We sell orchard and field machinery to growers and spray contractors through farm dealers. They want a battery-powered spraying drone that works from a pickup, for wet ground and steep rows where a tractor can't go.

1. It carries 30 L (30 kg) of spray liquid.
2. It hovers full for 0.12 h (about 7 min) on one battery, drawing about 10 kW. Our chargers fix the supply at 51.8 V nominal.
3. Peak thrust is at least 1.6 times the full take-off weight, for gusts.
4. It weighs at most 37.8 kg with battery and empty tank, as two people lift it.
5. It folds without tools to at most 850 mm wide, to pass a shed door. No arm may drop when a hand lets go of it.
6. It sprays at least 8 L/min, shared between left and right. Drop size can be changed in flight.
7. One person in gloves changes the battery without tools and can't put it in the wrong way round. The filling mouth is at least 95 mm wide and strained.
8. Full, it stands on a 10° slope, over 15 mm humps, and takes a 2 g landing.
9. It works in spray mist, dust and sun at 0 to 40 °C, and is rinsed daily.
10. It carries our all-round radar below the body: a drum 80 mm across, 100 mm high, 420 g, with four M4 threads on a 60 mm circle. It also carries two satellite antennas with M10 x 0.75 studs, at least 220 mm apart.
11. Growers change propeller blades in the field with hex keys.
12. We expect to sell 500 a year. The works cost, with one battery, should stay under €6,000. Processes and suppliers are open.

## Design

## What 30 litres asks of the rotors

The aircraft comes to about 42.7 kg with its battery, so it takes off at 72.7 kg, or 713 N. Six rotors carry 119 N each in hover. With a 457 mm tip radius, the ideal power is about 1.0 kW a rotor. At an overall efficiency near 0.6 the aircraft draws about 10 kW.

That is 10,000 W / 51.8 V = 193 A. Over 0.12 h it uses 23 Ah, so I take a 28 Ah pack.

The worst arm load is a peak thrust of 210 N, 705 mm from the hinge: 148 N m.

## Choices that set the layout

| Choice | Alternative | Why it loses |
|---|---|---|
| Six 914 mm rotors | Four of 1,120 mm, with equal disc area | Each peaks at 5.3 kW on the shaft, some 120 A of supply; an XT90 plug takes 90 A |
| Tank hung through the frame | Tank wholly under the deck | On the same 290 x 200 mm plan, 30 L needs 517 mm of depth; the deck is 505 mm up |
| 7075 arm tubes | Carbon tubes | They save about 0.7 kg of 1.65 kg, but cost more; the price aim decides |
| Spinning discs | Pressure nozzles | Drop size depends on the fitted nozzle and the pressure; a disc only needs another speed |

One rotor points ahead, one astern and two to each side. Neighbouring blade tips pass about 47 mm apart at the closest pair.

## A frame that carries arms, tank and battery

Two decks, each a pair of 3 mm plates 60 mm apart, clamp three arm roots each. Two 30 x 60 x 2 mm box rails join the decks. The plates stand 63 mm apart, middle to middle, so an arm's moment becomes a pull and a push of about 2.5 kN in their own plane.

The tank sits between the rails on rubber pads, with the battery behind it. The front motors' leads run inside the rails. The rail bolts stand 3 mm off centre, which leaves a 12 mm lane for a 10.4 mm wide plug.

## Arms that fold past each other

The side arms' pins lean 14°, so the front arms fold upward and the rear arms downward, and they pass. Spring clips hold them along the body. The nose and tail arms swing down and aside to clear the ground.

A ribbed cap on an M50 x 3 thread holds each joint shut; seven turns free it. On a side arm, 148 N m over about 46 mm, from the loaded ear to the far edge of the joint face, puts 3.2 kN into the ear. The ears are therefore 8.5 mm thick and blend into the shoulder with a 6 mm radius.

Disc springs, two nests of four, press two friction washers with 5.2 kN. One washer bears on its whole face, at a mean radius of 6.3 mm; the other is pressed only by an 11 mm bush, at 4.8 mm. At a friction of 0.18 they give 0.18 x 5,200 x (0.0063 + 0.0048) = 10.4 N m. The nose arm's weight needs an estimated 8.5 N m; nests of three would press with 3.9 kN and give only 7.8. The bush presses its washer with about 120 MPa, so wear counts.

The 40 x 1.5 mm tube has a section modulus of 1,683 mm³. Where it leaves the hinge sleeve it sees 210 N x 629 mm = 132 N m, or 78 MPa. Stiffness, not strength, is its limit.

## Motors and propellers

| Per rotor | Needed | Available |
|---|---|---|
| Torque in hover | 5.7 N m (estimate) | 6 N m rated |
| Peak torque | 10.5 N m | 10.5 N m |
| Peak phase current at 0.0955 N m/A | 110 A | 120 A controller peak |

Neither torque is shown to suffice: hover lies 5% under the rating on an estimate, the peak has nothing to spare, and the changes below add weight. Both are to be run at 40 °C; if the windings overheat, the motor needs a longer stator.

The motors drive directly, with no reducer. Lift passes through the shaft's head, its end screw and a washer into the lower of two 6902 bearings.

Each blade pulls 0.139 kg x (335 rad/s)² x 0.186 m = 2.9 kN at 3,200 rpm. Its M6 bolt is held on both sides, by the hub and by a 4 mm strap. The blades swing back for folding.

## Liquid, power and sensors

Liquid runs from the strainer through tank, shut-off cock and filter to two 5 L/min pumps, then through a two-channel flow meter and a hose in each rear arm. Two 56 mm discs hang about 1.44 m apart.

A potted board shares out the battery's current through six XT90 and two XT30 sockets. Each motor has its own 100 A fuse there, which carries the 83 A peak (a sixth of the battery's 500 A). Without it a shorted lead could draw all 500 A, which warms 6 mm² of copper by some 35 K a second from cold, and faster as it heats. The avionics sit on a tray under the front cover. The flight board rides on soft dampers. The radar hangs under the cross that braces the legs, and the antennas stand on the front cover, 260 mm apart.

The pack slides down two guides set 15 mm off its middle, so it can't go in reversed. Two spring plungers lock it.

## How 500 a year shapes the pieces

| Pieces | Material | Process | What it asks of the shape |
|---|---|---|---|
| Deck plates; trays | 6061-T6; 5052-H32 | Laser cut | Flat; one deck plate serves four places |
| Rails; arm tubes | 6061-T6; 7075-T6 | Sawn and drilled | Only cross holes |
| Collars, motor mounts | 6061-T6 | Extruded, machined | One constant section each |
| Hinge roots and sleeves | A380 | Die-cast, machined | Draft, stock on fitted faces; one pair serves all six arms |
| Shells, covers, pans | ASA | Injection moulded | 2.5 mm walls, draft |
| Blades, lock caps, tees, leg cross | PA6-GF30 | Injection moulded | Thick roots cored |
| Tank | HDPE | Rotationally moulded | Two mould halves, rounded edges, moulded-in inserts |
| Skids | 6061-T6 | Bent in T4, then aged | Bends in one plane |
| Motor bases and bells; shafts | 6061-T6; stainless 420 | Turned; shafts hardened and ground | Round forms |
| Hubs | 6061-T6 | Milled | Cut from two sides |
| Battery cradle | 5052-H32 | Laser cut and bent | Four bends |

I buy the motor's stators and magnet rings, speed controllers, bearings, pumps, atomiser motors, battery, radar and electronics.

## Building and servicing it

The frame is bolted together upside down, with the arm roots already pinned in their collars. Cradle, skids and radar follow, then the arms with their leads drawn through. Boards, shells and covers come next, then the tank. The pumps slide onto their hoses and come off the same way. Propellers and battery go on last.

With the cock shut, the filter bowl unscrews by hand. When folding, the rear side arms go first; otherwise their tubes brush the aerials under the front arms.

## Check against the brief

| Need | Verdict |
|---|---|
| 1. 30 L | About 32 L to the brim by adding up the tank's blocks; to be tested by filling |
| 2. 0.12 h at 10 kW | 23 of 28 Ah by sum; to be tested |
| 3. Thrust 1.6 times weight | 1,260 / 713 = 1.77 by sum; to be tested |
| 4. 37.8 kg | Missed: about 42.7 kg, 13% over. Carbon tubes alone would not close the gap. Question to the buyer: may two people lift it without its 10 kg battery, at 32.7 kg plus what the stiffer tubes and thicker castings add? |
| 5. Folded width 850 mm | Met: about 740 mm (rear motor axes 253 mm off the middle, blades some 115 mm further) |
| 5. No dropping arm | Not shown yet: 10.4 against 8.5 N m on the nose and tail arms, or 9.2 on a 10° slope (8.5 x sin 70° / sin 60°). The friction is assumed and must stay above 0.16, or the washers must grow. Stiffer tubes will use some of the 1.2 N m to spare, about 0.2 N m for each 0.1 kg in the middle of a tube. The brake is to be tested wet and worn |
| 6. 8 L/min, drop size | Pumps rated at 10 L/min together; flow through the hoses and drop size to be tested |
| 7. Battery, filler | Met: two hand plungers, one way round; 105 mm clear inside the strainer's rim |
| 8. Slope and humps | Met: it tips beyond about 20°; the skids' middles are raised 19 mm, for humps between their ends; one under an end adds about 2° (15 mm over 467 mm) |
| 8. 2 g landing | About 100 MPa in the skid tube by sum; to be tested |
| 9. Mist, dust, sun, 0 to 40 °C and rinsing | Not shown yet: the controller lid must first be sealed; then to be tested |
| 10. Radar, antennas | Fit met: four M4 screws on a 60 mm circle, antennas 260 mm apart against 220; the skid tubes stand in the radar's view, to be tested |
| 11. Blade change | Met: two M5 and two M6 screws a propeller |
| 12. Cost | Not costed; pieces, moulds and assembly are to be added up before release. Aluminium tubes and shared plates, castings and moulds serve it |

Weak spots that remain:

- The nose and tail arms bend at about 40 Hz (129 N/mm under some 2 kg), and hover speed is about the same. The propellers are balanced at the works, and spare blades are sold in pairs of equal moment. The tubes and hinges must still be stiffened until these arms' frequency lies clear above full speed, 53 Hz. That takes well over 1.8 times the stiffness, since the 129 N/mm leave out the hinge's give, and adds weight. The hinge's give is to be worked out first, then the tube; a run-up must also cover the blades' beat, twice a turn.
- I estimate 143 MPa in the hinge castings at peak thrust, against a yield of 160 MPa. This needs a load test. Before it, the castings must be thickened where the stress peaks; how far is to be worked out for fatigue and pores, and it adds weight.
- The lock caps have no second catch. Each needs one that keeps it from turning until a hand releases it. It must hold at whatever angle the cap comes tight; its form is to be worked out.
- Each motor's fuse must blow before its 6 mm² lead overheats, at faults well below 500 A too, and must not blow at the 83 A peak when it is warm in its potting. Both are to be tested.
- The front belly pan drains but is not sealed. The radio in it is a sealed unit, and the flight board above is varnished, with its barometer and plugs masked. Mist can reach those through the lid's open window and the 0.6 mm gap round the board, so the lid must seal on the board and round the leads, and breathe through a membrane.

Open points:

- The model that follows doesn't have the stiffer nose and tail arms, the thicker hinge castings, the cap catches or the sealed controller lid.
- These four hold up its release, and so do the cost sum, the tests of arm brake, motor torque and motor fuses and the buyer's answer on the weight.

design.py (build123d, millimetres) builds the pieces and their assembly, and ends with product, the parts list, where each made piece names the folder of its shop programs. Its other words: bodies: what moves as one, the first standing still; joins: how the copies of a body hold; joints: a tree, each at 0 in the pose drawn; stops: copies that meet at the end of a range; cables: drawn only; order: each copy with the way it comes from, and how far; show: about six seconds of the product at work; carries: the load of its use; yearly: how many are made in a year; spec: the ratings, loads, sizes and flows of such a product; drives: what moves each axis; tools: tool points with their payload; balances: it walks, flies, swims or balances. Part 1 of 4:

FILE: design.py
"""Six-rotor crop sprayer, 30 litres. The nose points to -y, the aircraft's left side to +x."""

import functools
import math

from build123d import *


# Arms
ARM_Z = 538  # axes of the side arms above the floor
SIDE_HINGE = (213, 345)
SWEEP = 15  # side arms, forward or aft of abeam
NOSE_HINGE_Y = 485
NOSE_RISE = 5  # the nose and tail arms climb outward
REACH = {"Nose": 458, "Front": 678, "Rear": 705}  # hinge to rotor axis
PIN_LEAN = 14  # front arms fold upward, rear arms downward, so that they pass each other
NOSE_LEAN = 30  # folded, the nose and tail arms hang so far aside that they clear the ground
SIDE_FOLD, NOSE_FOLD = 105, 90
TUBE_D, TUBE_WALL = 40, 1.5
AERIAL_AT, AERIAL_HOLE, AERIAL_DROP = 397, 8, 187
TUBE_SCREW_X, TUBE_PIN_X, TUBE_PIN_D = 22, -88, 4  # a screw clocks the tube in its hinge, and a cross pin the motor mount on the tube
TUBE_SEAL_X, TUBE_SEAL_L, TUBE_SEAL_WALL, TUBE_SEAL_SQUEEZE = -104, 10, 3, 0.6  # from the rotor axis
BLADE_STRAP_X, BLADE_STRAP = -230, (20, 3)  # width, and thickness as wound

# Hinge: X along the arm, Y the way it folds, Z along the pin
SHANK_R, SHANK_END, SHANK_BORE_R, SHANK_PLAY, SHOULDER_R = 24, -70, 21.5, 0.02, 25
CAST_STOCK, MOUTH_ROUND = 0.5, 2
SLEEVE_R, SLEEVE_L, SOCKET_FLOOR, LEAD_BORE_R = 25, 76, 4, 17
SOCKET_R = TUBE_D / 2 + 0.1
PIN_Y, PIN_HOLE, KNUCKLE_R, KNUCKLE_HALF = 36, 8, 9, 16
HINGE_BOLT = (60, 11, 13, 5.5)  # ISO 7379, 8 mm shoulder: its length, that of the M6 thread, and the head
FRICTION_WASHER, HINGE_BUSH, HINGE_SPRING = (8.1, 17, 0.8), (8, 11, 9.6), (8.2, 18, 1, 4)
EAR_R, EAR_T, EAR_BACK, EAR_FLAT, EAR_PLAY, EAR_FACED = 12, 8.5, -17, 0.5, 0.4, 25.8
EAR_RAKE, EAR_ROUND, SADDLE_ROUND, EAR_RUN_OUT = 2, 6, 3, 8  # the ears blend into the shoulder and into the saddle between them
EAR_GUSSET_Y, EAR_FOOT_ROUND = 22, 1.5  # a gusset props each eye on the mating face, and the milled faces end in a radius
EAR_CORE_Y, EAR_CORE_Z, EAR_CORE, EAR_CORE_DEPTH = 18, 19.5, (7, 3), 12  # a slot cores the foot of each ear, and lies along its load
TONGUE_L, TONGUE_R, TONGUE_TAPER = 34, 30.5, 4
LUG_T, HEEL_L, HEEL_HALF = 15, 15, 10
LUG_ROUND, KNUCKLE_ROUND = 4, 3  # from the lug into the sleeve, and into the knuckle
LUG_CORE = (8.5, 25.5)
LUG_BACK = 0.8  # the lug stands back from the mating face, so that its blend clears the root's saddle
STOP_X, STOP_Y, STOP_Z = -11.5, 25.5, 6  # two screw heads stop the heel of the nose and tail hinges
CAP_START, CAP_THREAD, CAP_END, CAP_R, CAP_RIBS = 16, 43, 59, 37, 18
CAP_PITCH, CAP_TURNS, CAP_SPARE = 3, 7, 4  # M50 x 3, with spare travel to take up the cones' tolerances
LIMIT_HOLE, DOWEL_HOLE = 4.1, 7.1  # the limit screw pins the shank in its collar, and its head dowels the collar to the upper plate

# Frame: two decks, each two plates with three slit collars between them, joined by two rails
PLATE_T, FRAME_GAP = 3, 60
EDGE_BREAK = 0.3  # on the cut edges of the deck plates and the battery cradle
DECK_LOW = ARM_Z - FRAME_GAP / 2 - PLATE_T
DECK_TOP = ARM_Z + FRAME_GAP / 2 + PLATE_T
DECK_BACK, DECK_SIDE, DECK_EDGE, DECK_FACET = 230, 186, -22, 38
GUSSET = (140, 163)
DECK_WINDOW, DECK_WINDOW_Y = (144, 64), 288
HOSE_PORT, LEAD_PORT, PORT_D = (112, 318), (45, 346), 22
COLLAR_AT, COLLAR_L, COLLAR_HALF, COLLAR_STOCK_H = -46, 44, 35.5, 32.5
COLLAR_BOLTS, COLLAR_HOLE = [(x, y) for x in (-14, 14) for y in (-29.5, 29.5)], 5.2
BORING_STOCK, LEAD_IN = 0.5, 0.5  # of the bores in collars and motor mounts
RAIL_X, RAIL_W, RAIL_WALL, RAIL_HALF = 167, 30, 2, 289
RAIL_BOLT_X = 170  # the bolts stand off centre, and leave a 12 mm lane in the rail for an XT90 plug
RAIL_PORT_Y, RAIL_PORT_Z, RAIL_PORT_D = 264, 532, 32
M5_SLEEVE, M6_SLEEVE = (5.3, 8), (6.4, 9)  # they keep the bolts from crushing the rails
TRAY_POSTS = [(x, y) for x in (-85, 85) for y in (250, 324)]
COVER_POSTS = [(s * x, y) for x, y in ((108, 246), (140, 298)) for s in (-1, 1)]
BELLY_POSTS = [(s * x, y) for x, y in ((108, 246), (96, 354)) for s in (-1, 1)]
TRAY_POST_H, COVER_POST_H, BELLY_POST_H, BOARD_POST_H = 12, 75, 60, 45
CAMERA_Y, CAMERA_SCREW_X, CAMERA_PORT = 396, 22, 10

# Shells and covers, drawn for the rear deck
WALL = 2.5
INSIDE_ROUND = WALL / 2  # where two walls meet
SHUT_OFF = 3  # lean of a notch's sides, where the mould's halves shut on each other
GATE_TAB = (12, 2.5)  # width, and how far it stands out
SHELL_PLAY, SHELL_TOP, SHELL_DRAFT, BROW_H = 2, 579.5, 1, 18.5
GASKET_T, GASKET_W, GASKET_SQUEEZE, SEALING_WASHER = 3, 6, 1, (3.2, 7, 0.5)
COVER_FOOT = SHELL_TOP + GASKET_T - GASKET_SQUEEZE
COVER_TOP = DECK_TOP + COVER_POST_H + WALL
COVER_PLAN = [(186, 229), (186, 335), (157, 364)]
COVER_ROUND = 8
# Facets: a point on the face, the bearing that it looks to, and how far it looks up
COVER_FACETS = [((0, 229, COVER_FOOT), -90, 2), ((186, 0, COVER_FOOT), 0, 2), ((186, 335, COVER_FOOT), 45, 2), ((0, 364, COVER_FOOT), 90, 2),
                ((0, 363, 600), 90, 36), ((184, 0, 620), 0, 42), ((170, 349, 606), 45, 34), ((0, 0, COVER_TOP), 0, 90)]
HUMP_FACETS = [((0, 236, COVER_TOP), -90, 20), ((42, 0, COVER_TOP), 0, 50), ((0, 318, COVER_TOP), 90, 58), ((0, 0, 657), 0, 90), ((0, 0, 636), 0, -90)]
SCOOP_X, SCOOP_FACETS = 74, [((18, 0, 640), 0, -35), ((0, 300, 640), -90, -70), ((0, 0, 640), 0, -90), ((0, 380, 0), 90, 0), ((0, 0, 680), 0, 90)]
MAST, MAST_FOOT, MAST_TOP, MAST_R, MAST_BLEND = (130, 330), 596, 671, (24, 17), 10
ANTENNA_H, ANTENNA_STUD = 55, 10
BELLY_H, BELLY_DRAFT, BELLY_ROUND = BELLY_POST_H + WALL, 6, 6
FRONT_BELLY_PLAN = [(156, 232), (156, 324), (104, 378)]
FRONT_BELLY_FLUTE = (312, 6, 4)  # an upright groove in each side: place, radius, depth
REAR_BELLY_PLAN = [(122, 232), (122, 296), (160, 316), (197, 316), (181, 375)]
BELLY_GASKET_W, REAR_BELLY_RIM = 5, DECK_LOW - GASKET_T + GASKET_SQUEEZE
BELLY_DRAIN = ((0, 356), 5)
STUB_AT, STUB_HOLE = (-118, 335), 6
MAIN_LEADS, BOOT_HOLE, GROMMET_HOLE = [(-28, 275), (28, 275)], 50, 16

# Landing gear
GEAR_Y, LEG_TOP, LEG_LEAN, LEG_RAKE = 35, (158, 227), 8.7, 14
SKID_D, SKID_WALL, SKID_BEND = 25, 1.5, 75
ARCH_HALF, ARCH_RISE, ARCH_SLOPE = 110, 19, 14
SOCKET_HEAD_R, SOCKET_HEAD_H, SOCKET_BOSS_R, SOCKET_L, SOCKET_STOP, SOCKET_BOLT_Z = 30, 16, 16, 54, 6, -40
BRACE_Z, BRACE_D, BRACE_WALL, BRACE_START = 147, 16, 1, 18
PEG_AT, PEG_HOLE = 14, 5  # pegs in the cross take the braces' pull
TEE_R, TEE_HALF, TEE_BRANCH_R, TEE_SHOULDER, TEE_SPIGOT, TEE_BOLT_Z, TEE_BLEND = 16, 25, 13, 34, 26, -16, 4
CROSS_R, CROSS_REACH, CROSS_H, CROSS_SCREW_R, CROSS_BORE = 38, 52, 12, 30, 27.5
RADAR_D, RADAR_H = 80, 100
PUMP_PLATE, PUMP_PLATE_T = (112, -40, 120), 2.5  # width, front and rear edge
PUMP_X, PUMP_Y, PUMP_AXIS_Z, PUMP_FEET = 29, 112, 29, (0, 30)

# Tank
TANK_WALL, TANK_ROUND, TANK_SPLIT_Y, TANK_SHOULDER, TANK_SIDE, TANK_FLOOR = 3, 11, -30, 583, 148, 240
TANK_BOLT_FACE, TANK_CREASE = 145.7, 2
TANK_TOP_FACETS = [((180, TANK_SPLIT_Y, 600), -1, 0), ((180, TANK_SPLIT_Y, 600), 1, 0), ((0, -221, 600), -90, 3), ((0, 103, 600), 90, 0),
                   ((177, -162, 600), -45, 2), ((178, 78, 600), 45, 0), ((0, -70, 704), -90, 73), ((0, TANK_SPLIT_Y, 707), 90, 84), ((0, TANK_SPLIT_Y, 707), -90, 86),
                   ((180, TANK_SPLIT_Y, 668), -14, 44), ((180, TANK_SPLIT_Y, 668), 2, 44),
                   ((178, 78, 660), 45, 38), ((0, 103, 682), 90, 52), ((0, TANK_SPLIT_Y, TANK_SHOULDER), -90, -89), ((0, TANK_SPLIT_Y, TANK_SHOULDER), 90, -89)]
TANK_WAIST_FACETS = [((TANK_BOLT_FACE, -95, 0), -0.6, 0), ((0, -208, 0), -90, 0), ((0, -15, 0), 90, 0), ((145, -120, 0), -35, 0),
                     ((0, -208, 462), -90, -44), ((145, -120, 462), -42, -25), ((0, 0, 310), -90, -88), ((0, 0, 620), 0, 90)]
TANK_SUMP_FACETS = [((TANK_SIDE, TANK_SPLIT_Y, 0), -1, 0), ((TANK_SIDE, TANK_SPLIT_Y, 0), 2, 0), ((0, -102, 0), -90, 0), ((0, 98, 0), 90, 0),
                    ((147, -58, 0), -45, 0), ((144, 68, 0), 45, 0), ((0, -102, 285), -90, -44), ((0, 98, 285), 90, -50),
                    ((TANK_SIDE, TANK_SPLIT_Y, 290), -2, -54), ((TANK_SIDE, TANK_SPLIT_Y, 290), 2, -54),
                    ((0, TANK_SPLIT_Y, TANK_FLOOR), -90, -89), ((0, TANK_SPLIT_Y, TANK_FLOOR), 90, -89), ((0, 0, 630), 0, 90)]
NECK_TOP, NECK_LEAN, NECK_R, NECK_L = (-100, TANK_SPLIT_Y, 741), 14, 76, 84
NECK_BLEND, NECK_RIB = 10, (-64, 9, 5)  # a rib down its front: bearing, radius, and how far it stands out
FILLER_D, FILLER_PITCH, FILLER_L, FILLER_LOBES = 130, 4, 23, 6  # thread
MOUTH_D, LIP_D, NECK_SPIGOT_D, VENT_D = 110, 116, 121, 8
STRAINER_LIP, STRAINER_H, SEAL_T, SEAL_SQUEEZE = 2, 60, 3, 1
TANK_BOLTS, TANK_BOLT_Z = (-95, 35), 556
INSERT_FACE, INSERT_FLATS, INSERT_L, INSERT_THREAD = 146, 13, 17, 14
OUTLET, OUTLET_D, FLOAT, FLOAT_D = (0, -22), 36, (-45, 15), 24
OUTLET_THREAD, OUTLET_FLANGE, OUTLET_L, OUTLET_BORE = (33.25, 2.309), (23, 3), 13, 20  # G1 male
OUTLET_SEAL_T, OUTLET_SQUEEZE = 2, 0.4
COCK_Z, COCK_D, COCK_BORE = -29, 16, 10  # from the tank's floor
FILTER_Z, FILTER_THREAD, FILTER_ENDS, PORT_SPLAY, OUTLET_PORT = -57, (38, 2), (24, 34, 76), 30, 30  # the bowl's rim, the head's face, the bowl's floor
GROMMET_WALL, STEM_SQUEEZE = 1.5, 0.3
SUCTION_D, DELIVERY_D, PUSH_IN = 12, 8, 9  # hoses, and how deep they go into their push-in ports
PAD, PAD_Y = (14, 114), (-100, 15)

# Battery bay and stowage clips
BATTERY, BATTERY_Y, BATTERY_FLOOR = (250, 114, 238), 166, 378
CRADLE_T, CRADLE_HALF, CRADLE_LIP, CRADLE_W = 2.5, 127.5, 184, 112
GUIDE, GUIDE_SCREWS, GUIDE_TOP, GUIDE_TIP = (12, 30), (22, 107), 250, (6, 16)  # the tip tapers by 6 over 16
GUIDE_Y = 15  # both guides stand aft of the middle, so that the pack goes in one way round only
GROOVE_PLAY, GROOVE_FLARE = 0.4, (8, 25)
LATCH_Z, LATCH_PIN_D, LATCH_STROKE, LATCH_THREAD = 220, 8, 8, (16, 1.5)  # index plunger GN 607.1
PLUG, PLUG_SCREW_X, METER_X, METER_SCREW_Y = (56, 28), 37, -80, 24
CLIP_Y, CLIP_W, CLIP_FOOT, CLIP_T, CLIP_MOUTH, CLIP_BORE = -25, 35, 29, 1.2, 35, 39.4
STAY_T, STAY_W, STAY_BACK, STAY_SCREW = 5, 30, 30, 16

# Power unit: origin where the rotor axis meets the arm axis, X outward
MOUNT_START, MOUNT_END, MOUNT_R, MOUNT_SOCKET = -135, 41, 22.5, -72
MOUNT_BORE, MOUNT_CORE = TUBE_D + 0.04, TUBE_D - 0.9  # bored as far as the tube's shoulder, and as extruded
PLATFORM_Z, PLATFORM_T, PLATFORM_HALF = 25, 3.5, 32
LUG_HALF, LUG_Z, SLIT, LUGS = 10, -35, 2, [(MOUNT_START, -98), (-18, 22)]
CLAMP_SCREWS, CLAMP_Z = (-125, -108, 12), -29
MOUNT_WINDOW, MOUNT_WELL, MOUNT_DRAIN = (-73, -20, 24), 24, (-48, 22)
MOTOR_SCREWS = [(x, y) for x in (-29, 29) for y in (-27, 27)]
PLATFORM_SCALLOP = (23, 19.5, 6)  # it uncovers the motor's air inlets: half its length, its inner edge, its corners
ESC, ESC_X = (87, 62, 20), -88.5
ESC_SCREWS = [(ESC_X + x, y) for x in (-34, 34) for y in (-27, 27)]
LAMP_END, LAMP_SPIGOT, LAMP_R = 50, 12, 15
MOTOR_R, BASE_T, BASE_VENT_R, BASE_VENT_D = 44, 6, 31, 14
BEARING = (15, 28, 7)  # 6902
BEARING_Z = (26, 54)
SHAFT_SPACER, WAVE_SPRING = (15.1, 19, 2), (15.3, 19, 0.3, 1.3)
STATOR_Z, STATOR_H, STATOR_BORE_R, STATOR_R, SLOTS, POLES = 36, 24, 20, 38, 36, 42
STATOR_YOKE, TOOTH_W, TOOTH_TIP_T, TOOTH_TIP_W = 5, 2.8, 0.8, 4.6
MAGNET_Z, MAGNET_H, MAGNET_R = 35, 26, 42
BELL_SKIRT, BELL_CEILING, BELL_TOP, BELL_VENTS, BELL_VENT_R, BELL_VENT_D = 32, 64, 70, 8, 32, 14
BOSS_R, BOSS_TOP, SHAFT_HEAD_R, SHAFT_HEAD_H = 11, 79, 10, 2.5
PIVOT_X, HUB_T, HUB_EYE_R, HUB_PILLAR, HUB_SCREW_Y, STRAP_T = 38, 10, 13, (30, 48), 17, 4
BLADE_ROOT_T, BLADE_EYE_R, PILLAR_H = 15, 22, 18
# The root is too deep to mould solid: a groove round the sleeve and five slots (start, y) core it from below, and leave ribs along the pull
ROOT_SKIN, ROOT_GROOVE, ROOT_GROOVE_END, ROOT_SLOT_W, ROOT_SLOT_END = 3.5, (11.5, 16.4), 7, 2.6, 80
ROOT_SLOTS = [(4, -12.4), (8, -6.2), (11, 0), (8, 6.2), (4, 12.4)]
BLADE_SLEEVE, BLADE_WASHER, BLADE_SPRING = (6.1, 12), (12.2, 25, 1.6), (12.2, 25, 0.7, 1.6)
BLADE_Z = BELL_TOP + HUB_T + BLADE_WASHER[2] + BLADE_ROOT_T / 2
# Blade stations from the pivot: place, leading edge, chord, pitch angle, thickness. Eye and neck bear 3 kN at 3,200 rpm
BLADE_ROWS = [(3, 19, 40, 0, 13), (20, 19, 41, 3, 12.8), (38, 20, 46, 13, 10.6), (64, 23, 62, 23, 7), (104, 26, 75, 23, 5.8), (164, 25, 72, 18.5, 5),
              (234, 23, 63, 15, 4.3), (314, 19, 52, 12.5, 3.4), (384, 13, 37, 10.5, 2.7), (419, 6, 21, 9.5, 2.2)]
BLADE_FOLD = (-92.5, 100)  # an anticlockwise blade meets the hub's pillar there

# Nozzles, in the power unit's frame
STALK_X, TROUGH_END, TROUGH_TOP, TROUGH_FLOOR, TROUGH_HEAD_R = -178, 36, -23, -50, 28
STALK_SOCKET, STALK_Z = (-66, -92), (-66, -172)
STALK_BOLTS, STALK_WALL, BRACKET_BUSH, BUSH_FLANGE = (-82, -161), 5, (4.3, 7, 2.6), (11, 1)
HOSE_SLOT = (-86, -40, 11)
VALVE_X, ATOMISER_FOOT, DISC_R, DISC_Z, DISC_VANES = 34, -322, 28, -335, 24

# Boards and modules
TRAY, TRAY_Y, TRAY_T, TRAY_SLOT = (184, 88), 287, 2, (30, 70)
TRAY_TOP = DECK_TOP + TRAY_POST_H + TRAY_T
BOARD_T = 1.6
POWER_BOARD_T = 2.4
FLIGHT_BOARD, FLIGHT_AT, FLIGHT_HOLES, LID_H = (52, 66), (-50, 287), [(x, y) for x in (-22, 22) for y in (-29, 29)], 12
CONTROLLER_BASE, BOARD_SPACER = (60, 74, 3), (3.2, 6, 3)
DAMPERS, DAMPER_H, DAMPER_D, DAMPER_HOLE = [(22, 0), (0, 29), (-22, 0), (0, -29)], 10, 13, 7
FLIGHT_PLUGS = (15, 0, -15)  # on the board's +x edge: supply and CAN, radio, RTK receiver
CAN_HUB, HUB_AT, SMALL_MODULE_AT, SOCKET_PITCH = (56, 48, 20), (50, 305), (50, 264), 8
XT90, XT30 = (21.5, 10.4, 11, 10.9, 5.6), (10.2, 5.2, 5, 5, 1.8)  # length, width, a third of the mated height, pitch, hole
PLUG_PITCH = XT90[3]
LUG_PALM, LUG_REACH, LUG_HOLE, MAIN_LEAD_D = (15, 3), 14, 6.4, 11  # the battery's leads bolt to two brass terminals under the power board
TERMINAL, TERMINAL_PIN_HOLE = (16, 9), 1.5
TERMINAL_PINS = [(2.54 * (i - 2.5), 2.54 * (j - 2.5)) for i in range(6) for j in range(6)]
# The speed controllers' plugs on the power board: the plus pin, and the way to the minus pin
BOARD_PLUGS = [((43, 266), (-1, 0)), ((68, 266), (-1, 0)), ((54, 300), (0, 1)), ((5.5, 311), (-1, 0)), ((-54, 311), (0, -1)), ((-66, 266), (1, 0))]
SPRAY_PLUG, MODULE_PLUG = (-8, 274), (8, 274)
# The power board's own parts, from its middle
FUSES = [(x + 2.5, y - TRAY_Y + 9) for x, y in (SPRAY_PLUG, MODULE_PLUG)]
CAPACITORS, SURGE_DIODE, BUS_LAMP = [(-29.5, 31), (29.5, 31)], (0, 10), [(-4, 36), (3, 36)]
MOTOR_FUSE, MOTOR_FUSES = (11, 8, 3.5), [(43, -35), (68, -35), (54, -4), (18, 16), (-41, 17), (-66, -35)]  # each near its motor's plug
POTTING_OVER, POTTING_UNDER, POTTING_RIM = 4, 2.5, 1

# Leads and hoses: each one's lane in an arm's bore as (y, z), and their diameters
PLUS_LANE, MINUS_LANE, SIGNAL_LANE, HOSE_LANE, DISC_LANE = (-6, 5), (6, 5), (0, 11), (0, -8), (9, -5)
POWER_LEAD_D, SIGNAL_LEAD_D, SPRAY_LEAD_D = 5, 3, 3.5
ARM_LEADS = [(PLUS_LANE, POWER_LEAD_D), (MINUS_LANE, POWER_LEAD_D), (SIGNAL_LANE, SIGNAL_LEAD_D)]
NOZZLE_LEADS = [(HOSE_LANE, DELIVERY_D), (DISC_LANE, SPRAY_LEAD_D)]
SPRAY_LEADS = [(4.4 * math.cos(a), 4.4 * math.sin(a)) for a in (math.radians(60 * i + 15) for i in range(6))]  # round the middle of their grommet

# Screws: clearance hole, and head or nut as (across, high)
CLEAR = {3: 3.4, 4: 4.5, 5: 5.5, 6: 6.6}
PITCH = {3: 0.5, 4: 0.7, 5: 0.8, 6: 1}
CAP_HEAD = {3: (5.5, 3), 4: (7, 4), 5: (8.5, 5), 6: (10, 6)}
BUTTON_HEAD = {3: (5.7, 1.65), 4: (7.6, 2.2), 5: (9.5, 2.75), 6: (10.5, 3.3)}
LOCKNUT = {3: (5.5, 2.4, 4), 4: (7, 3.2, 5), 5: (8, 4.7, 6.2), 6: (10, 5.2, 7)}
WASHER = {4: (4.3, 9, 0.8), 6: (6.4, 12, 1.6)}

UP, DOWN = Vector(0, 0, 1), Vector(0, 0, -1)
FOOT = (Align.CENTER, Align.CENTER, Align.MIN)
CUT = Mode.SUBTRACT


def sin(degrees):
    return math.sin(math.radians(degrees))


def cos(degrees):
    return math.cos(math.radians(degrees))


def tan(degrees):
    return math.tan(math.radians(degrees))


def spot(frame, x=0, y=0, z=0):
    """A point of a frame, in the frame's parent."""
    return (frame * Pos(x, y, z)).position


def way(frame, x=0, y=0, z=0):
    """A direction of a frame, in the frame's parent."""
    return spot(frame, x, y, z) - frame.position


def facing(at, along):
    """A frame whose Z points along a direction."""
    return Plane(origin=at, z_dir=along).location


# Frames of the decks and arms. Arms count anticlockwise from the nose.
REAR, FRONT = Location(), Rot(0, 0, 180)
DECKS = [FRONT, REAR]
NOSE_HINGE_Z = ARM_Z - COLLAR_AT * sin(NOSE_RISE)
TAIL_ARM = Pos(0, NOSE_HINGE_Y, NOSE_HINGE_Z) * Rot(0, 0, 90) * Rot(0, -NOSE_RISE, 0)
LEFT_ARM = Pos(*SIDE_HINGE, ARM_Z) * Rot(0, 0, SWEEP)
RIGHT_ARM = Pos(-SIDE_HINGE[0], SIDE_HINGE[1], ARM_Z) * Rot(0, 0, 180 - SWEEP)
ARM_NAMES = ["nose", "left front", "left rear", "tail", "right rear", "right front"]
ARM_KINDS = ["Nose", "Front", "Rear", "Nose", "Rear", "Front"]
ARMS = [FRONT * TAIL_ARM, FRONT * RIGHT_ARM, LEFT_ARM, TAIL_ARM, RIGHT_ARM, FRONT * LEFT_ARM]
HINGE_ROLL = [NOSE_LEAN - 90, PIN_LEAN, 180 + PIN_LEAN, NOSE_LEAN - 90, -PIN_LEAN, 180 - PIN_LEAN]
ROTOR_ANGLE = [72, 85, 85, -88, -73, -93]  # each propeller against its arm
SPIN = [1, -1, 1, -1, 1, -1]  # 1 is anticlockwise from above
ENDS, FRONT_SIDES, REAR_SIDES = (0, 3), (1, 5), (2, 4)
HINGES = [arm * Rot(roll, 0, 0) for arm, roll in zip(ARMS, HINGE_ROLL)]
PODS = [arm * Pos(REACH[kind], 0, 0) for arm, kind in zip(ARMS, ARM_KINDS)]
ROTORS = [pod * Rot(0, 0, angle) for pod, angle in zip(PODS, ROTOR_ANGLE)]
COLLAR_SEATS = [Pos(spot(arm, COLLAR_AT)) * Rot(0, 0, heading) for arm, heading in ((LEFT_ARM, SWEEP), (TAIL_ARM, 90), (RIGHT_ARM, 180 - SWEEP))]
COLLAR_HOLES = [tuple(spot(seat, x, y))[:2] for seat in COLLAR_SEATS for x, y in COLLAR_BOLTS]
LIMIT_HOLES = [tuple(seat.position)[:2] for seat in COLLAR_SEATS]

# Frames of the landing gear. Legs: left rear, left front, right front, right rear.
CORNERS = [(1, 1), (1, -1), (-1, -1), (-1, 1)]
LEG_SLOPE = (tan(LEG_LEAN), tan(LEG_RAKE) / cos(LEG_LEAN))
LEG_TILT = math.degrees(math.atan(math.hypot(*LEG_SLOPE)))
SOCKET_SCREW = (RAIL_BOLT_X - LEG_TOP[0], round((RAIL_BOLT_X - LEG_TOP[0]) * LEG_SLOPE[1] / LEG_SLOPE[0], 2))
RAIL_BOLT_Y = sorted(LEG_TOP[1] + s * GEAR_Y + t * SOCKET_SCREW[1] for s in (-1, 1) for t in (-1, 1))
SKID_H = (DECK_LOW - SKID_D / 2) / cos(LEG_LEAN)
SKIDS = [Pos(0, GEAR_Y, 0) * Rot(0, 0, turn) * Pos(LEG_TOP[0] + SKID_H * sin(LEG_LEAN), 0, SKID_D / 2) * Rot(0, -LEG_LEAN, 0) for turn in (0, 180)]
CROSS = Pos(0, GEAR_Y, BRACE_Z)


def leg_point(corner, z):
    """Where a leg's axis passes a height."""
    return Vector(corner[0] * (LEG_TOP[0] + LEG_SLOPE[0] * (DECK_LOW - z)), GEAR_Y + corner[1] * (LEG_TOP[1] + LEG_SLOPE[1] * (DECK_LOW - z)), z)


def leg_frame(corner, z, toward):
    """Z up the leg, X on the side of a direction."""
    up = (leg_point(corner, DECK_LOW) - leg_point(corner, 0)).normalized()
    return Plane(origin=leg_point(corner, z), x_dir=toward - up * toward.dot(up), z_dir=up).location


SOCKETS = [leg_frame(c, DECK_LOW, UP) for c in CORNERS]
TEES = [leg_frame(c, BRACE_Z, CROSS.position - leg_point(c, BRACE_Z)) for c in CORNERS]
BRACE_WAYS = [(tee.position - CROSS.position).normalized() for tee in TEES]
BRACE_L = round((TEES[0].position - CROSS.position).length - BRACE_START - TEE_SHOULDER - 0.5)
TEE_ANGLE = way(TEES[0], z=1).get_angle(-BRACE_WAYS[0])
NECK = Pos(*NECK_TOP) * Rot(0, -NECK_LEAN, 0)


def folded(k):
    """The hinge frame of a side arm when it lies along the body."""
    return HINGES[k] * Pos(0, PIN_Y, 0) * Rot(0, 0, SIDE_FOLD) * Pos(0, -PIN_Y, 0)


# The clips stand square to the folded tubes, midway between them.
CLIP_LEAN = math.degrees(math.atan2(way(folded(1), 1).Z, way(folded(1), 1).Y))
CLIP_Z = ARM_Z + CLIP_Y * tan(CLIP_LEAN)
STAYS = [Pos(side * (RAIL_X + RAIL_W / 2), CLIP_Y, CLIP_Z) * Rot(90 + CLIP_LEAN, 0, 0) * Rot(0, 90 - 90 * side, 0) for side in (1, -1)]
CLIP_SEATS = [(STAYS[0].inverse() * Pos(Axis(folded(k).position, way(folded(k), 1)).intersect(Plane(STAYS[0])))).position for k in (1, 2)]
CLIP_X, CLIP_SPAN = round((CLIP_SEATS[0].X + CLIP_SEATS[1].X) / 2, 1), round(CLIP_SEATS[0].Y, 1)


def outline(points, plane=Plane.XY, radius=0):
    """A closed outline; a corner's third number is its own radius."""
    with BuildSketch(plane) as sketch:
        Polygon(*[p[:2] for p in points], align=None)
        for p in points:
            if r := (p[2] if len(p) > 2 else radius):
                fillet(sketch.vertices().sort_by_distance((p[0], p[1], 0))[0], r)
    return sketch.sketch


def both_sides(half):
    """A symmetric outline from its +x half."""
    return [*half, *[(-p[0], *p[1:]) for p in reversed(half)]]


def grown(points, by):
    """An anticlockwise outline with every side moved outward."""
    out = []
    for a, b, c in zip(points[-1:] + points[:-1], points, points[1:] + points[:1]):
        m, n = [Vector(q[1] - p[1], p[0] - q[0]).normalized() for p, q in ((a, b), (b, c))]
        shift = (m + n) * (by / (1 + m.dot(n)))
        out.append((b[0] + shift.X, b[1] + shift.Y))
    return out


def turn_z(profile, mode=Mode.ADD):
    """Revolves a profile of (radius, z) about Z."""
    return revolve(outline(profile, Plane.XZ), Axis.Z, mode=mode)


def turn_x(profile, mode=Mode.ADD):
    """Revolves a profile of (x, radius) about X; the seam lies on -Y."""
    return revolve(outline([(x, -r, *rest) for x, r, *rest in profile]), Axis.X, mode=mode)


def rod(at, along, d, length, mode=Mode.ADD):
    with Locations(facing(at, along)):
        Cylinder(d / 2, length, align=FOOT, mode=mode)


def cone(at, along, d0, d1, length, mode=Mode.ADD):
    with Locations(facing(at, along)):
        Cone(d0 / 2, d1 / 2, length, align=FOOT, mode=mode)


def bore(at, along, d, length):
    rod(at, along, d, length, CUT)


def tapped(at, along, d, thread, drilled):
    """A blind tapped hole with its core hole and drill point."""
    core = d - PITCH[d]
    bore(at, along, d, thread)
    bore(at, along, core, drilled)
    cone(Vector(at) + Vector(along) * drilled, along, core, 0, core / 2 / tan(59), CUT)


def block(x0, x1, y0, y1, z0, z1, radius=0, mode=Mode.ADD):
    extrude(outline([(x0, y0), (x1, y0), (x1, y1), (x0, y1)], Plane.XY.offset(z0), radius), z1 - z0, mode=mode)


def tapered(points, z0, z1, shrink, radius=0, mode=Mode.ADD, bevel=0):
    """An outline at z0 that is smaller all round by shrink at z1, where its edge may be bevelled."""
    levels = [(z0, 0), (z1 - math.copysign(bevel, z1 - z0), shrink), *[(z1, shrink + bevel)] * bool(bevel)]
    return loft([outline(grown(points, -by), Plane.XY.offset(z), radius) for z, by in levels], ruled=True, mode=mode)


def faceted(facets, rounding, wall=0):
    """A body bounded by facets and their mirror images, with all edges rounded; with wall, the room inside it."""
    with BuildPart() as core:
        with Locations((0, 0, ARM_Z)):
            Box(1000, 1000, 1000)
        for (x, y, z), bearing, rise in facets:
            normal = Vector(cos(bearing) * cos(rise), sin(bearing) * cos(rise), sin(rise))
            for s in (1, -1) if abs(normal.X) > 1e-6 else (1,):
                out = Vector(s * normal.X, normal.Y, normal.Z)
                split(bisect_by=Plane(origin=Vector(s * x, y, z) - out * rounding, z_dir=out), keep=Keep.BOTTOM)
        offset(amount=rounding - wall, kind=Kind.ARC)
    return core.part


def creases(body):
    """The edges at which a body's faces meet at an angle."""
    normals = {}
    for face in body.faces():
        for edge in face.edges().filter_by(lambda edge: edge.length > 0.001):
            normals.setdefault(edge, []).append(face.normal_at(edge @ 0.5))
    return [edge for edge, (first, *others) in normals.items() if others and first.get_angle(others[0]) > 3]


def level_with(edges, z):
    """The edges that lie at one height."""
    return [edge for edge in edges if all(abs((edge @ t).Z - z) < 0.001 for t in (0, 0.5, 1))]


# ---------------------------------------------------------------- frame

def deck_edge():
    """The +x half of a deck's edge, from the rail's end to the nose."""
    facet = [tuple(spot(LEFT_ARM, DECK_EDGE, s * DECK_FACET))[:2] for s in (-1, 1)]
    return [(DECK_SIDE, RAIL_HALF), *facet, (72, 394), (DECK_FACET, 428), (DECK_FACET, NOSE_HINGE_Y + DECK_EDGE)]


DECK_BOLT_HOLES = COLLAR_HOLES + [(s * RAIL_BOLT_X, y) for s in (-1, 1) for y in RAIL_BOLT_Y]
DECK_SCREW_HOLES = [(s * CAMERA_SCREW_X, CAMERA_Y) for s in (-1, 1)]
DECK_TAPPED_HOLES = sorted({*TRAY_POSTS, *COVER_POSTS, *BELLY_POSTS})
DECK_PORTS = [(s * x, y) for x, y in (HOSE_PORT, LEAD_PORT) for s in (-1, 1)]


def make_deck_plate():
    with BuildPart() as plate:
        extrude(outline(both_sides([(GUSSET[0], DECK_BACK), GUSSET, (DECK_SIDE, GUSSET[1]), *deck_edge()]), radius=5), PLATE_T)
        with BuildSketch():
            with Locations((0, DECK_WINDOW_Y)):
                RectangleRounded(*DECK_WINDOW, 10)
            for places, d in ((DECK_BOLT_HOLES, COLLAR_HOLE), (LIMIT_HOLES, DOWEL_HOLE), (DECK_SCREW_HOLES, CLEAR[4]), (DECK_TAPPED_HOLES, 3),
                              (DECK_PORTS, PORT_D), ([(0, CAMERA_Y)], CAMERA_PORT)):
                with Locations(*places):
                    Circle(d / 2)
        extrude(amount=PLATE_T, mode=CUT)
        rims = [wire for side in plate.faces().filter_by(Plane.XY) for wire in side.wires().sort_by(SortBy.LENGTH)[-2:]]  # outline and cable window
        chamfer([edge for wire in rims for edge in wire.edges()], EDGE_BREAK)
    return plate.part


def collar_section():
    """The extruded section that both kinds of collar are cut from."""
    with BuildSketch(Plane.YZ) as section:
        RectangleRounded(2 * COLLAR_HALF, 2 * COLLAR_STOCK_H, 0.5)
        Circle(SHANK_R - BORING_STOCK, mode=CUT)
        with BuildSketch(mode=Mode.PRIVATE) as voids:
            Rectangle(2 * COLLAR_HALF - 6, 51)
            Rectangle(2 * COLLAR_HALF, 8, mode=CUT)
            Circle(SHANK_R + 2.5, mode=CUT)
            fillet(voids.vertices(), 1)
        add(voids.sketch, mode=CUT)
    return section.sketch


def make_collar(rise):
    """Grips an arm's root in a 48 H7 bore; its top and bottom are faced square to the bolts."""
    level = Rot(0, rise, 0)
    with BuildPart() as collar:
        extrude(collar_section(), COLLAR_L / 2, both=True)
        turn_x([(-COLLAR_L / 2, 0), (-COLLAR_L / 2, SHANK_R), (COLLAR_L / 2 - LEAD_IN, SHANK_R), (COLLAR_L / 2, SHANK_R + LEAD_IN), (COLLAR_L / 2, 0)], CUT)
        split(bisect_by=Plane(level).offset(FRAME_GAP / 2), keep=Keep.BOTTOM)
        split(bisect_by=Plane(level).offset(-FRAME_GAP / 2), keep=Keep.TOP)
        block(-COLLAR_L, COLLAR_L, 0, COLLAR_HALF, -SLIT / 2, SLIT / 2, mode=CUT)
        for x, y in COLLAR_BOLTS:
            bore(spot(level, x, y, FRAME_GAP / 2), way(level, z=-1), COLLAR_HOLE, FRAME_GAP)
        bore(spot(level, z=FRAME_GAP / 2), way(level, z=-1), 4, 10)  # limit screw
    return collar.part


def make_arm_collar():
    return make_collar(0)


def make_wedge_collar():
    return make_collar(NOSE_RISE)


def rail_holes(side):
    """Place, direction, diameter and depth of each hole in a rail."""
    inner, outward = -side * RAIL_W / 2, (side, 0, 0)
    across = ([(p.Y, p.Z, M5_SLEEVE[1] + 0.2, CLEAR[5]) for p in (spot(STAYS[0], y=s * STAY_SCREW) for s in (-1, 1))]
              + [(y, TANK_BOLT_Z, M6_SLEEVE[1] + 0.2, M6_SLEEVE[1] + 0.2) for y in TANK_BOLTS])
    return ([((side * (RAIL_BOLT_X - RAIL_X), s * y, up * FRAME_GAP / 2), (0, 0, -up), d, 2 * RAIL_WALL)
             for up, d in ((1, CLEAR[5]), (-1, M5_SLEEVE[1] + 0.2)) for s in (-1, 1) for y in RAIL_BOLT_Y]
            + [((s * inner, y, z - ARM_Z), (s * side, 0, 0), d, 2 * RAIL_WALL) for y, z, *sizes in across for s, d in zip((1, -1), sizes)]
            + [((inner, s * RAIL_PORT_Y, RAIL_PORT_Z - ARM_Z), outward, RAIL_PORT_D, 2 * RAIL_WALL) for s in (-1, 1)])


def make_rail(side):
    with BuildPart() as rail:
        with BuildSketch(Plane.XZ):
            RectangleRounded(RAIL_W, FRAME_GAP, RAIL_WALL + 0.5)
            RectangleRounded(RAIL_W - 2 * RAIL_WALL, FRAME_GAP - 2 * RAIL_WALL, 0.5, mode=CUT)
        extrude(amount=RAIL_HALF, both=True)
        for hole in rail_holes(side):
            bore(*hole)
    return rail.part


def make_left_rail():
    return make_rail(1)


def make_right_rail():
    return make_rail(-1)


STAY_RISE, STAY_HALF = CLIP_X - CLIP_FOOT - STAY_T, CLIP_SPAN + 12
STAY_HOLES = [((x, s * y, 0), (1, 0, 0), CLEAR[5], STAY_T) for x, y in ((0, STAY_SCREW), (STAY_RISE, CLIP_SPAN)) for s in (-1, 1)]


def make_clip_stay():
    """A strip with four bends of 45 degrees that holds two clips off the rail."""
    t, skew, knee = STAY_T, STAY_T * tan(22.5), STAY_BACK + STAY_RISE
    half = [(STAY_BACK, 0, 2.5 * t), (knee, STAY_RISE, 1.5 * t), (STAY_HALF, STAY_RISE), (STAY_HALF, STAY_RISE + t), (knee - skew, STAY_RISE + t, 2.5 * t), (STAY_BACK - skew, t, 1.5 * t)]
    with BuildPart() as stay:
        extrude(outline(both_sides(half), Plane.YX), STAY_W / 2, both=True)
        for hole in STAY_HOLES:
            bore(*hole)
    return stay.part


CRADLE_H = DECK_LOW - BATTERY_FLOOR


def cradle_section():
    top, t = CRADLE_H, CRADLE_T
    return both_sides([(CRADLE_HALF + t, -t, 2 * t), (CRADLE_HALF + t, top - t, t), (CRADLE_LIP, top - t), (CRADLE_LIP, top), (CRADLE_HALF, top, 2 * t), (CRADLE_HALF, 0, t)])


def make_cradle():
    """The battery's sheet-metal cradle, hung under the rails."""
    top, t = CRADLE_H, CRADLE_T
    with BuildPart() as cradle:
        extrude(outline(cradle_section(), Plane.XZ), CRADLE_W / 2, both=True)
        across = cradle.faces().sort_by(Axis.X)
        chamfer(Compound([across[0], across[-1], *cradle.faces().filter_by(Plane.XZ)]).edges(), EDGE_BREAK)
        block(-PLUG[0] / 2 - 0.5, PLUG[0] / 2 + 0.5, -PLUG[1] / 2 - 0.5, PLUG[1] / 2 + 0.5, -t, 0, 3, CUT)
        for s in (-1, 1):
            bore((s * PLUG_SCREW_X, 0, 0), DOWN, CLEAR[4], t)
            bore((METER_X, s * METER_SCREW_Y, 0), DOWN, CLEAR[4], t)
            for y in RAIL_BOLT_Y[:2]:
                bore((s * RAIL_BOLT_X, y - BATTERY_Y, top), DOWN, CLEAR[5], t)
            for z in GUIDE_SCREWS:
                bore((s * CRADLE_HALF, GUIDE_Y, z), (s, 0, 0), CLEAR[4], t)
    return cradle.part


def make_battery_guide():
    """A bar whose tip tapers on three sides to catch the pack's groove; the latch screws into it."""
    (x, y), (taper, tip) = (size / 2 for size in GUIDE), GUIDE_TIP
    with BuildPart() as guide:
        extrude(outline(both_sides([(y, CRADLE_T), (y, GUIDE_TOP - tip), (y - taper, GUIDE_TOP)]), Plane.YZ), x, both=True)
        extrude(outline([(-x, GUIDE_TOP - tip), (taper - x, GUIDE_TOP), (-x, GUIDE_TOP)], Plane.XZ), y, both=True, mode=CUT)
        for z in GUIDE_SCREWS:
            bore((x, 0, z), (-1, 0, 0), 4, GUIDE[0])
        bore((x, 0, LATCH_Z), (-1, 0, 0), LATCH_THREAD[0], GUIDE[0])
    return guide.part


FLIGHT_SCREWS, DAMPER_PLACES = ([(FLIGHT_AT[0] + x, FLIGHT_AT[1] + y) for x, y in places] for places in (FLIGHT_HOLES, DAMPERS))


def make_avionics_tray():
    with BuildPart() as tray:
        with BuildSketch():
            with Locations((0, TRAY_Y)):
                RectangleRounded(*TRAY, 6)
                RectangleRounded(*TRAY_SLOT, 8, mode=CUT)
            with Locations(*TRAY_POSTS):
                Circle(CLEAR[3] / 2, mode=CUT)
            with Locations(*DAMPER_PLACES):
                Circle(DAMPER_HOLE / 2, mode=CUT)
        extrude(amount=TRAY_T)
    return tray.part


# ---------------------------------------------------------------- shells and covers

SHELL_PLAN = grown(both_sides([(DECK_SIDE, DECK_BACK), *deck_edge()]), SHELL_PLAY + WALL)
SHELL_OPENING = grown(both_sides(COVER_PLAN), -GASKET_W + 1)
SHELL_PADS = [(s * x, y) for x, y in ((150, 232.5), (186, 323), (120, 374), (16, 452)) for s in (-1, 1)]


def shell_body(wall=0):
    """The shell's outer body, or with wall the room inside it."""
    top = SHELL_TOP - wall
    with BuildPart() as body:
        tapered(grown(SHELL_PLAN, -wall), DECK_LOW, top, (top - DECK_LOW) * tan(SHELL_DRAFT), 5, bevel=2 - wall / 2)
        if not wall:  # the brow in front of the cover
            x, y = COVER_PLAN[-1]
            tapered(both_sides([(x + 6, y + 1), (x + 3, y + 1 + WALL + 1)]), top, top + BROW_H, BROW_H * tan(1.5))
            roof = body.faces().filter_by(Plane.XY).sort_by(Axis.Z)[-2]
            fillet(roof.inner_wires()[0].edges(), INSIDE_ROUND)
    return body.part


def shell_notches():
    """The room that the shell leaves for three arm roots and two rails."""
    r, top = SHOULDER_R + EAR_ROUND * 2 / 3, DECK_TOP + 0.5
    with BuildPart() as notches:
        for arm in (LEFT_ARM, TAIL_ARM, RIGHT_ARM):
            with BuildSketch(Plane(arm * Pos(DECK_EDGE - 3, 0, 0) * Rot(0, 90, 0) * Rot(0, 0, 90))):
                Circle(r)
                Polygon(*both_sides([(r / cos(SHUT_OFF) + 45 * tan(SHUT_OFF), -45), (r * cos(SHUT_OFF), r * sin(SHUT_OFF))]), align=None)
            extrude(amount=60)
        for s in (-1, 1):
            (x0, x1), (y0, y1) = sorted((s * (GUSSET[0] - 4), s * (DECK_SIDE + 8))), (DECK_BACK - 8, DECK_BACK + 2)
            tapered([(x0, y0), (x1, y0), (x1, y1), (x0, y1)], top, DECK_LOW, (DECK_LOW - top) * tan(SHUT_OFF))
    return notches.part


def make_shell():
    """The dark hood round a deck; it drops over the arm roots and rails."""
    with BuildPart() as shell:
        add(shell_body())
        add(shell_body(WALL), mode=CUT)
        add(shell_notches(), mode=CUT)
        for x, y in SHELL_PADS:  # they stand on the upper plate
            cone((x, y, DECK_TOP), UP, 3, 3.4, SHELL_TOP - WALL - DECK_TOP)
        tapered(SHELL_OPENING, SHELL_TOP - WALL, SHELL_TOP, 0.1, 6, CUT)
    return shell.part


def make_cover_gasket():
    """Closed-cell EPDM foam"""
    with BuildPart() as gasket:
        extrude(outline(grown(both_sides(COVER_PLAN), 0.5), radius=COVER_ROUND), GASKET_T)
        extrude(outline(grown(both_sides(COVER_PLAN), 0.5 - GASKET_W), radius=3), GASKET_T, mode=CUT)
    return gasket.part


def gate_tab(y, rim, up):
    """It stands on the wall that faces the tank, and keeps the gate's stub off the gasket"""
    width, reach = GATE_TAB
    tapered(both_sides([(width / 2, y - reach), (width / 2, y + WALL / 2)]), rim, rim + up * WALL, 0.05, 1)


@functools.cache
def cover_body(masts, wall=0):
    """A cover's outer body, or with wall the room inside it."""
    with BuildPart() as body:
        add(faceted(COVER_FACETS + [((0, 0, COVER_FOOT - 20), 0, -90)], COVER_ROUND, wall))
        if masts:
            mast = outline([(0, MAST_FOOT), (MAST_R[0] - wall, MAST_FOOT), (MAST_R[1] - wall, MAST_TOP - wall, 4 - wall), (0, MAST_TOP - wall)], Plane.XZ)
            with Locations(*[(s * MAST[0], MAST[1], 0) for s in (-1, 1)]):
                add(revolve(mast, Axis.Z, mode=Mode.PRIVATE))
            fillet(creases(body.part), MAST_BLEND + wall)
        add(faceted(HUMP_FACETS, COVER_ROUND, wall))
        fillet(creases(body.part), INSIDE_ROUND + wall)
        if masts:
            with Locations(*[(s * SCOOP_X, 0, 0) for s in (-1, 1)]):
                add(faceted(SCOOP_FACETS, 4, -wall), mode=CUT)
            fillet(creases(body.part), INSIDE_ROUND)
        split(bisect_by=Plane.XY.offset(COVER_FOOT))
        if not wall:
            gate_tab(COVER_PLAN[0][1], COVER_FOOT, 1)
    return body.part


def make_cover(masts):
    with BuildPart() as cover:
        add(cover_body(masts))
        add(cover_body(masts, WALL), mode=CUT)
        for x, y in COVER_POSTS:
            bore((x, y, COVER_TOP), DOWN, CLEAR[3], WALL)
        for s in (-1, 1) if masts else ():
            bore((s * MAST[0], MAST[1], MAST_TOP), DOWN, ANTENNA_STUD + 0.4, WALL)
    return cover.part


def make_front_cover():
    return make_cover(True)


def make_rear_cover():
    return make_cover(False)


def belly_body(front, wall=0):
    """A belly pan's outer body, or with wall the room inside it."""
    plan, rim = (FRONT_BELLY_PLAN, DECK_LOW) if front else (REAR_BELLY_PLAN, REAR_BELLY_RIM)
    floor = DECK_LOW - BELLY_H + wall
    y, r, depth = FRONT_BELLY_FLUTE
    with BuildPart() as body:
        tapered(grown(both_sides(plan), -wall), rim, floor, (rim - floor) * tan(BELLY_DRAFT), BELLY_ROUND, bevel=3 - wall / 2)
        for s in (-1, 1) if front else ():
            down_the_wall = Vector(-s * sin(BELLY_DRAFT), 0, -cos(BELLY_DRAFT))
            bore(Vector(s * (plan[0][0] + r - depth), y, rim) - down_the_wall * r, down_the_wall, 2 * (r + wall), BELLY_H + 2 * r)
        if not (front or wall):
            gate_tab(plan[0][1], rim, -1)
    return body.part


def make_belly(front, holes):
    with BuildPart() as belly:
        add(belly_body(front))
        add(belly_body(front, WALL), mode=CUT)
        for (x, y), d in [(post, CLEAR[3]) for post in BELLY_POSTS] + [BELLY_DRAIN] + holes:
            bore((x, y, DECK_LOW - BELLY_H), UP, d, WALL)
    return belly.part


def make_front_belly():
    return make_belly(True, [(STUB_AT, STUB_HOLE)])


REAR_BELLY_PORTS = DECK_PORTS[:3]  # two hoses, and the spray system's leads


def make_rear_belly():
    """The battery's lugs, their bolts and a driver pass through the two large holes."""
    return make_belly(False, [*((port, GROMMET_HOLE) for port in REAR_BELLY_PORTS), *((lead, BOOT_HOLE) for lead in MAIN_LEADS)])


def make_belly_gasket():
    """Closed-cell EPDM foam between the rear pan's rim and the deck"""
    plan = both_sides(REAR_BELLY_PLAN)
    with BuildPart() as gasket:
        extrude(outline(grown(plan, 1), radius=BELLY_ROUND + 1), GASKET_T)
        extrude(outline(grown(plan, 1 - BELLY_GASKET_W), radius=4), GASKET_T, mode=CUT)
    return gasket.part


# ---------------------------------------------------------------- hinges and arms

def tongue_r(x):
    return TONGUE_R - x * tan(TONGUE_TAPER)

# Where the limit screw meets the shank, for each roll of the hinge
LIMIT_WAYS = [way(HINGES[k].inverse(), z=1) for k in (0, *FRONT_SIDES, *REAR_SIDES)]
EAR_IN = KNUCKLE_HALF + FRICTION_WASHER[2]
EAR_OUT = EAR_IN + EAR_T
EAR_FOOT = EAR_BACK - EAR_ROUND
EAR_CUTS = [(-EAR_OUT - 4, -EAR_OUT), (-EAR_IN, EAR_IN + EAR_PLAY), (EAR_OUT, EAR_OUT + 4)]  # the ears are milled flat on both sides
EAR_CORES = [Pos(EAR_CORE_Y, s * EAR_CORE_Z) for s in (-1, 1)]
SHANK_SEAT = COLLAR_AT + COLLAR_L / 2
SHANK_TURNED = [(SHANK_END, SHANK_R - 0.8), (SHANK_END + 0.8, SHANK_R - SHANK_PLAY / 2), (SHANK_SEAT, SHANK_R - SHANK_PLAY / 2), (SHANK_SEAT, SHOULDER_R + 0.5)]
STOP_PAD = Pos(STOP_X, STOP_Y, 0) * Rot(0, 0, 1.2)  # leans by the die's draft
STOP_SEATS = [STOP_PAD * Pos(0, 0, s * STOP_Z) * Rot(-90, 0, 0) for s in (-1, 1)]


def drilled(blank, holes):
    """A casting or moulding with holes given as place, direction, diameter and depth."""
    with BuildPart() as piece:
        add(blank)
        for hole in holes:
            bore(*hole)
    return piece.part


def root_casting():
    """The fixed half: a shank with a shoulder for the collar, two ears for the pin on a common saddle, and a tongue that the lock cap draws onto the sleeve."""
    inner, outer, lean = EAR_IN - CAST_STOCK, EAR_OUT + CAST_STOCK, -EAR_FOOT * tan(1.5)
    throat, gusset = SHANK_BORE_R + SHANK_END * tan(1.2), math.degrees(math.acos(EAR_R / (PIN_Y - EAR_GUSSET_Y)))
    with BuildPart() as root:
        with BuildSketch(Plane.XY.offset(-outer)):
            with Locations((0, PIN_Y)):
                Circle(EAR_R)
            Polygon((0, -2), (0, EAR_GUSSET_Y), (EAR_R * sin(gusset), PIN_Y - EAR_R * cos(gusset)), (0, PIN_Y + EAR_R), (EAR_FOOT, PIN_Y - 7), (EAR_FOOT, -1), align=None)
        extrude(amount=2 * outer)
        block(-EAR_R, EAR_R, PIN_Y + EAR_R - EAR_FLAT, PIN_Y + EAR_R, -outer, outer, mode=CUT)
        ear = [(EAR_FOOT, outer - lean), (0, outer), (-EAR_FOOT, outer - lean), (-EAR_FOOT, inner + lean), (0, inner)]
        extrude(outline(ear + [(x, -z) for x, z in reversed(ear)], Plane.XZ), 50, both=True, mode=Mode.INTERSECT)
        loft([outline(both_sides([(half, spot(STOP_PAD, x - STOP_X).Y, SADDLE_ROUND), (half, 50)]), Plane.ZY.offset(-x)) for x, half in ((EAR_FOOT, inner + lean), (0, inner))], mode=CUT)
        turn_x([(EAR_FOOT, SHOULDER_R), (EAR_BACK, SHOULDER_R, EAR_ROUND), (EAR_BACK + 25 * tan(EAR_RAKE), SHOULDER_R + 25), (EAR_FOOT, SHOULDER_R + 25)], CUT)
        turn_x([(SHANK_END, 0), (SHANK_END, SHANK_R + CAST_STOCK), (SHANK_SEAT - CAST_STOCK, SHANK_R + CAST_STOCK), (SHANK_SEAT - CAST_STOCK, SHOULDER_R),
                (EAR_FOOT, SHOULDER_R), (0, SHOULDER_R + 0.5), (0, 0)])
        tongue = revolve(outline([(-9, -SHANK_R + 1), (-2, -TONGUE_R + 0.1), (0, -TONGUE_R), (TONGUE_L - 1.5, -tongue_r(TONGUE_L - 1.5)), (TONGUE_L, -tongue_r(TONGUE_L) + 0.8),
                                  (TONGUE_L, -SLEEVE_R - 0.05 - TONGUE_L * tan(0.8)), (0, -SLEEVE_R - 0.05), (0, -SHANK_R + 1)]), Axis.X, mode=Mode.PRIVATE)
        keep = extrude(outline([(-10, -0.7), (0, -0.3), (TONGUE_L, -1.5), (TONGUE_L, -40), (-10, -40)]), 40, both=True, mode=Mode.PRIVATE)
        add(tongue & keep)
        with BuildSketch(Plane.YZ):
            with Locations(*EAR_CORES):
                SlotOverall(*EAR_CORE)
        extrude(amount=-EAR_CORE_DEPTH, taper=3, mode=CUT)
        # The leads bend over the bore's rounded mouth when the arm folds
        turn_x([(SHANK_END, 0), (SHANK_END, SHANK_BORE_R), (-MOUTH_ROUND - 0.5, throat), (0, throat + 0.1, MOUTH_ROUND), (0, SHANK_R - 1), (1, SHANK_R - 1), (1, 0)], CUT)
    return root.part


EAR_HOLES = [((0, PIN_Y, EAR_OUT), DOWN, d, depth) for d, depth in ((PIN_HOLE, 2 * EAR_OUT), (HINGE_BUSH[1], EAR_T))]  # reamed in line, for the bolt's shoulder and the bush
SHANK_HOLES = [(Vector(COLLAR_AT, 0, 0) + out * (SHANK_R + 1), -out, LIMIT_HOLE, 7) for out in LIMIT_WAYS]


def make_hinge_root():
    with BuildPart() as root:
        add(root_casting())
        turn_x([*SHANK_TURNED, (SHANK_END, SHANK_TURNED[-1][1])], CUT)
        for (z0, z1), run_out in zip(EAR_CUTS, (0, EAR_RUN_OUT, 0)):
            cut = extrude(outline([(EAR_BACK, z0, run_out), (EAR_R, z0), (EAR_R, z1), (EAR_BACK, z1, run_out)], Plane.XZ.offset(-EAR_FACED)), 2 * EAR_R, dir=(0, 1, 0), mode=Mode.PRIVATE).solid()
            add(cut.fillet(EAR_FOOT_ROUND, cut.faces().sort_by(Axis.Y)[0].edges()), mode=CUT)
        for hole in EAR_HOLES + SHANK_HOLES + [(spot(seat, z=1), way(seat, z=-1), 5, 10) for seat in STOP_SEATS]:
            bore(*hole)
    return root.part


def sleeve_casting():
    """The folding half: the tube's socket, threaded M50 x 3 outside, with the knuckle and its heel."""
    heel_x = PIN_Y - STOP_Y - CAP_HEAD[5][1]  # meets the stop screws at a quarter turn
    foot, neck = LUG_T + LUG_ROUND, PIN_Y - KNUCKLE_R
    lug = [(LUG_BACK, SOCKET_R - 6), (foot, SOCKET_R - 6), (foot, PIN_Y), (-5, PIN_Y), (-5, neck + 1), (LUG_BACK, neck - 0.3)]
    heel = [(-heel_x, PIN_Y), (5, PIN_Y), (4 - heel_x, PIN_Y + HEEL_L), (-heel_x, PIN_Y + HEEL_L)]
    with BuildPart() as sleeve:
        for s in (-1, 1):
            tapered(lug, 0, s * KNUCKLE_HALF, 0.4, KNUCKLE_ROUND)
        turn_x([(foot, SLEEVE_R), (LUG_T, SLEEVE_R, LUG_ROUND), (KNUCKLE_R - 2, PIN_Y + 5), (foot, PIN_Y + 5)], CUT)
        turn_x([(0, 0), (0, SLEEVE_R), (SLEEVE_L - 2, SLEEVE_R), (SLEEVE_L, SLEEVE_R - 2), (SLEEVE_L, 0)])
        land = revolve(outline([(27, SLEEVE_R - 1), (29, tongue_r(29)), (32, tongue_r(32)), (34, SLEEVE_R - 1)]), Axis.X, mode=Mode.PRIVATE)
        add(split(land, Plane.XZ.offset(-6), Keep.BOTTOM, mode=Mode.PRIVATE))
        for s in (-1, 1):
            tapered(heel, 0, s * HEEL_HALF, 0.2)
            cone((0, PIN_Y, 0), (0, 0, s), 2 * KNUCKLE_R, 2 * KNUCKLE_R - 0.8, KNUCKLE_HALF)
        mouth = SOCKET_R - 0.25  # the socket is cast with draft and drilled to size
        turn_x([(0, 0), (0, LEAD_BORE_R + 0.5), (SOCKET_FLOOR, LEAD_BORE_R), (SOCKET_FLOOR, mouth - (SLEEVE_L - SOCKET_FLOOR) * tan(1.2)), (SLEEVE_L - 1, mouth), (SLEEVE_L, mouth + 1), (SLEEVE_L, 0)], CUT)
        for s in (-1, 1):
            cone((0, PIN_Y, 0), (0, 0, s), PIN_HOLE - 2, PIN_HOLE - 0.5, KNUCKLE_HALF, CUT)
            cone((*LUG_CORE, 0), (0, 0, s), 2.6, 4.2, KNUCKLE_HALF, CUT)  # cores the lug
    return sleeve.part


SLEEVE_HOLES = [((0, PIN_Y, KNUCKLE_HALF), DOWN, PIN_HOLE, 2 * KNUCKLE_HALF), ((SLEEVE_L, 0, 0), (-1, 0, 0), 2 * SOCKET_R, SLEEVE_L - SOCKET_FLOOR),
                ((TUBE_SCREW_X, SLEEVE_R, 0), (0, -1, 0), 5, 7)]


def make_hinge_sleeve():
    return drilled(sleeve_casting(), SLEEVE_HOLES)
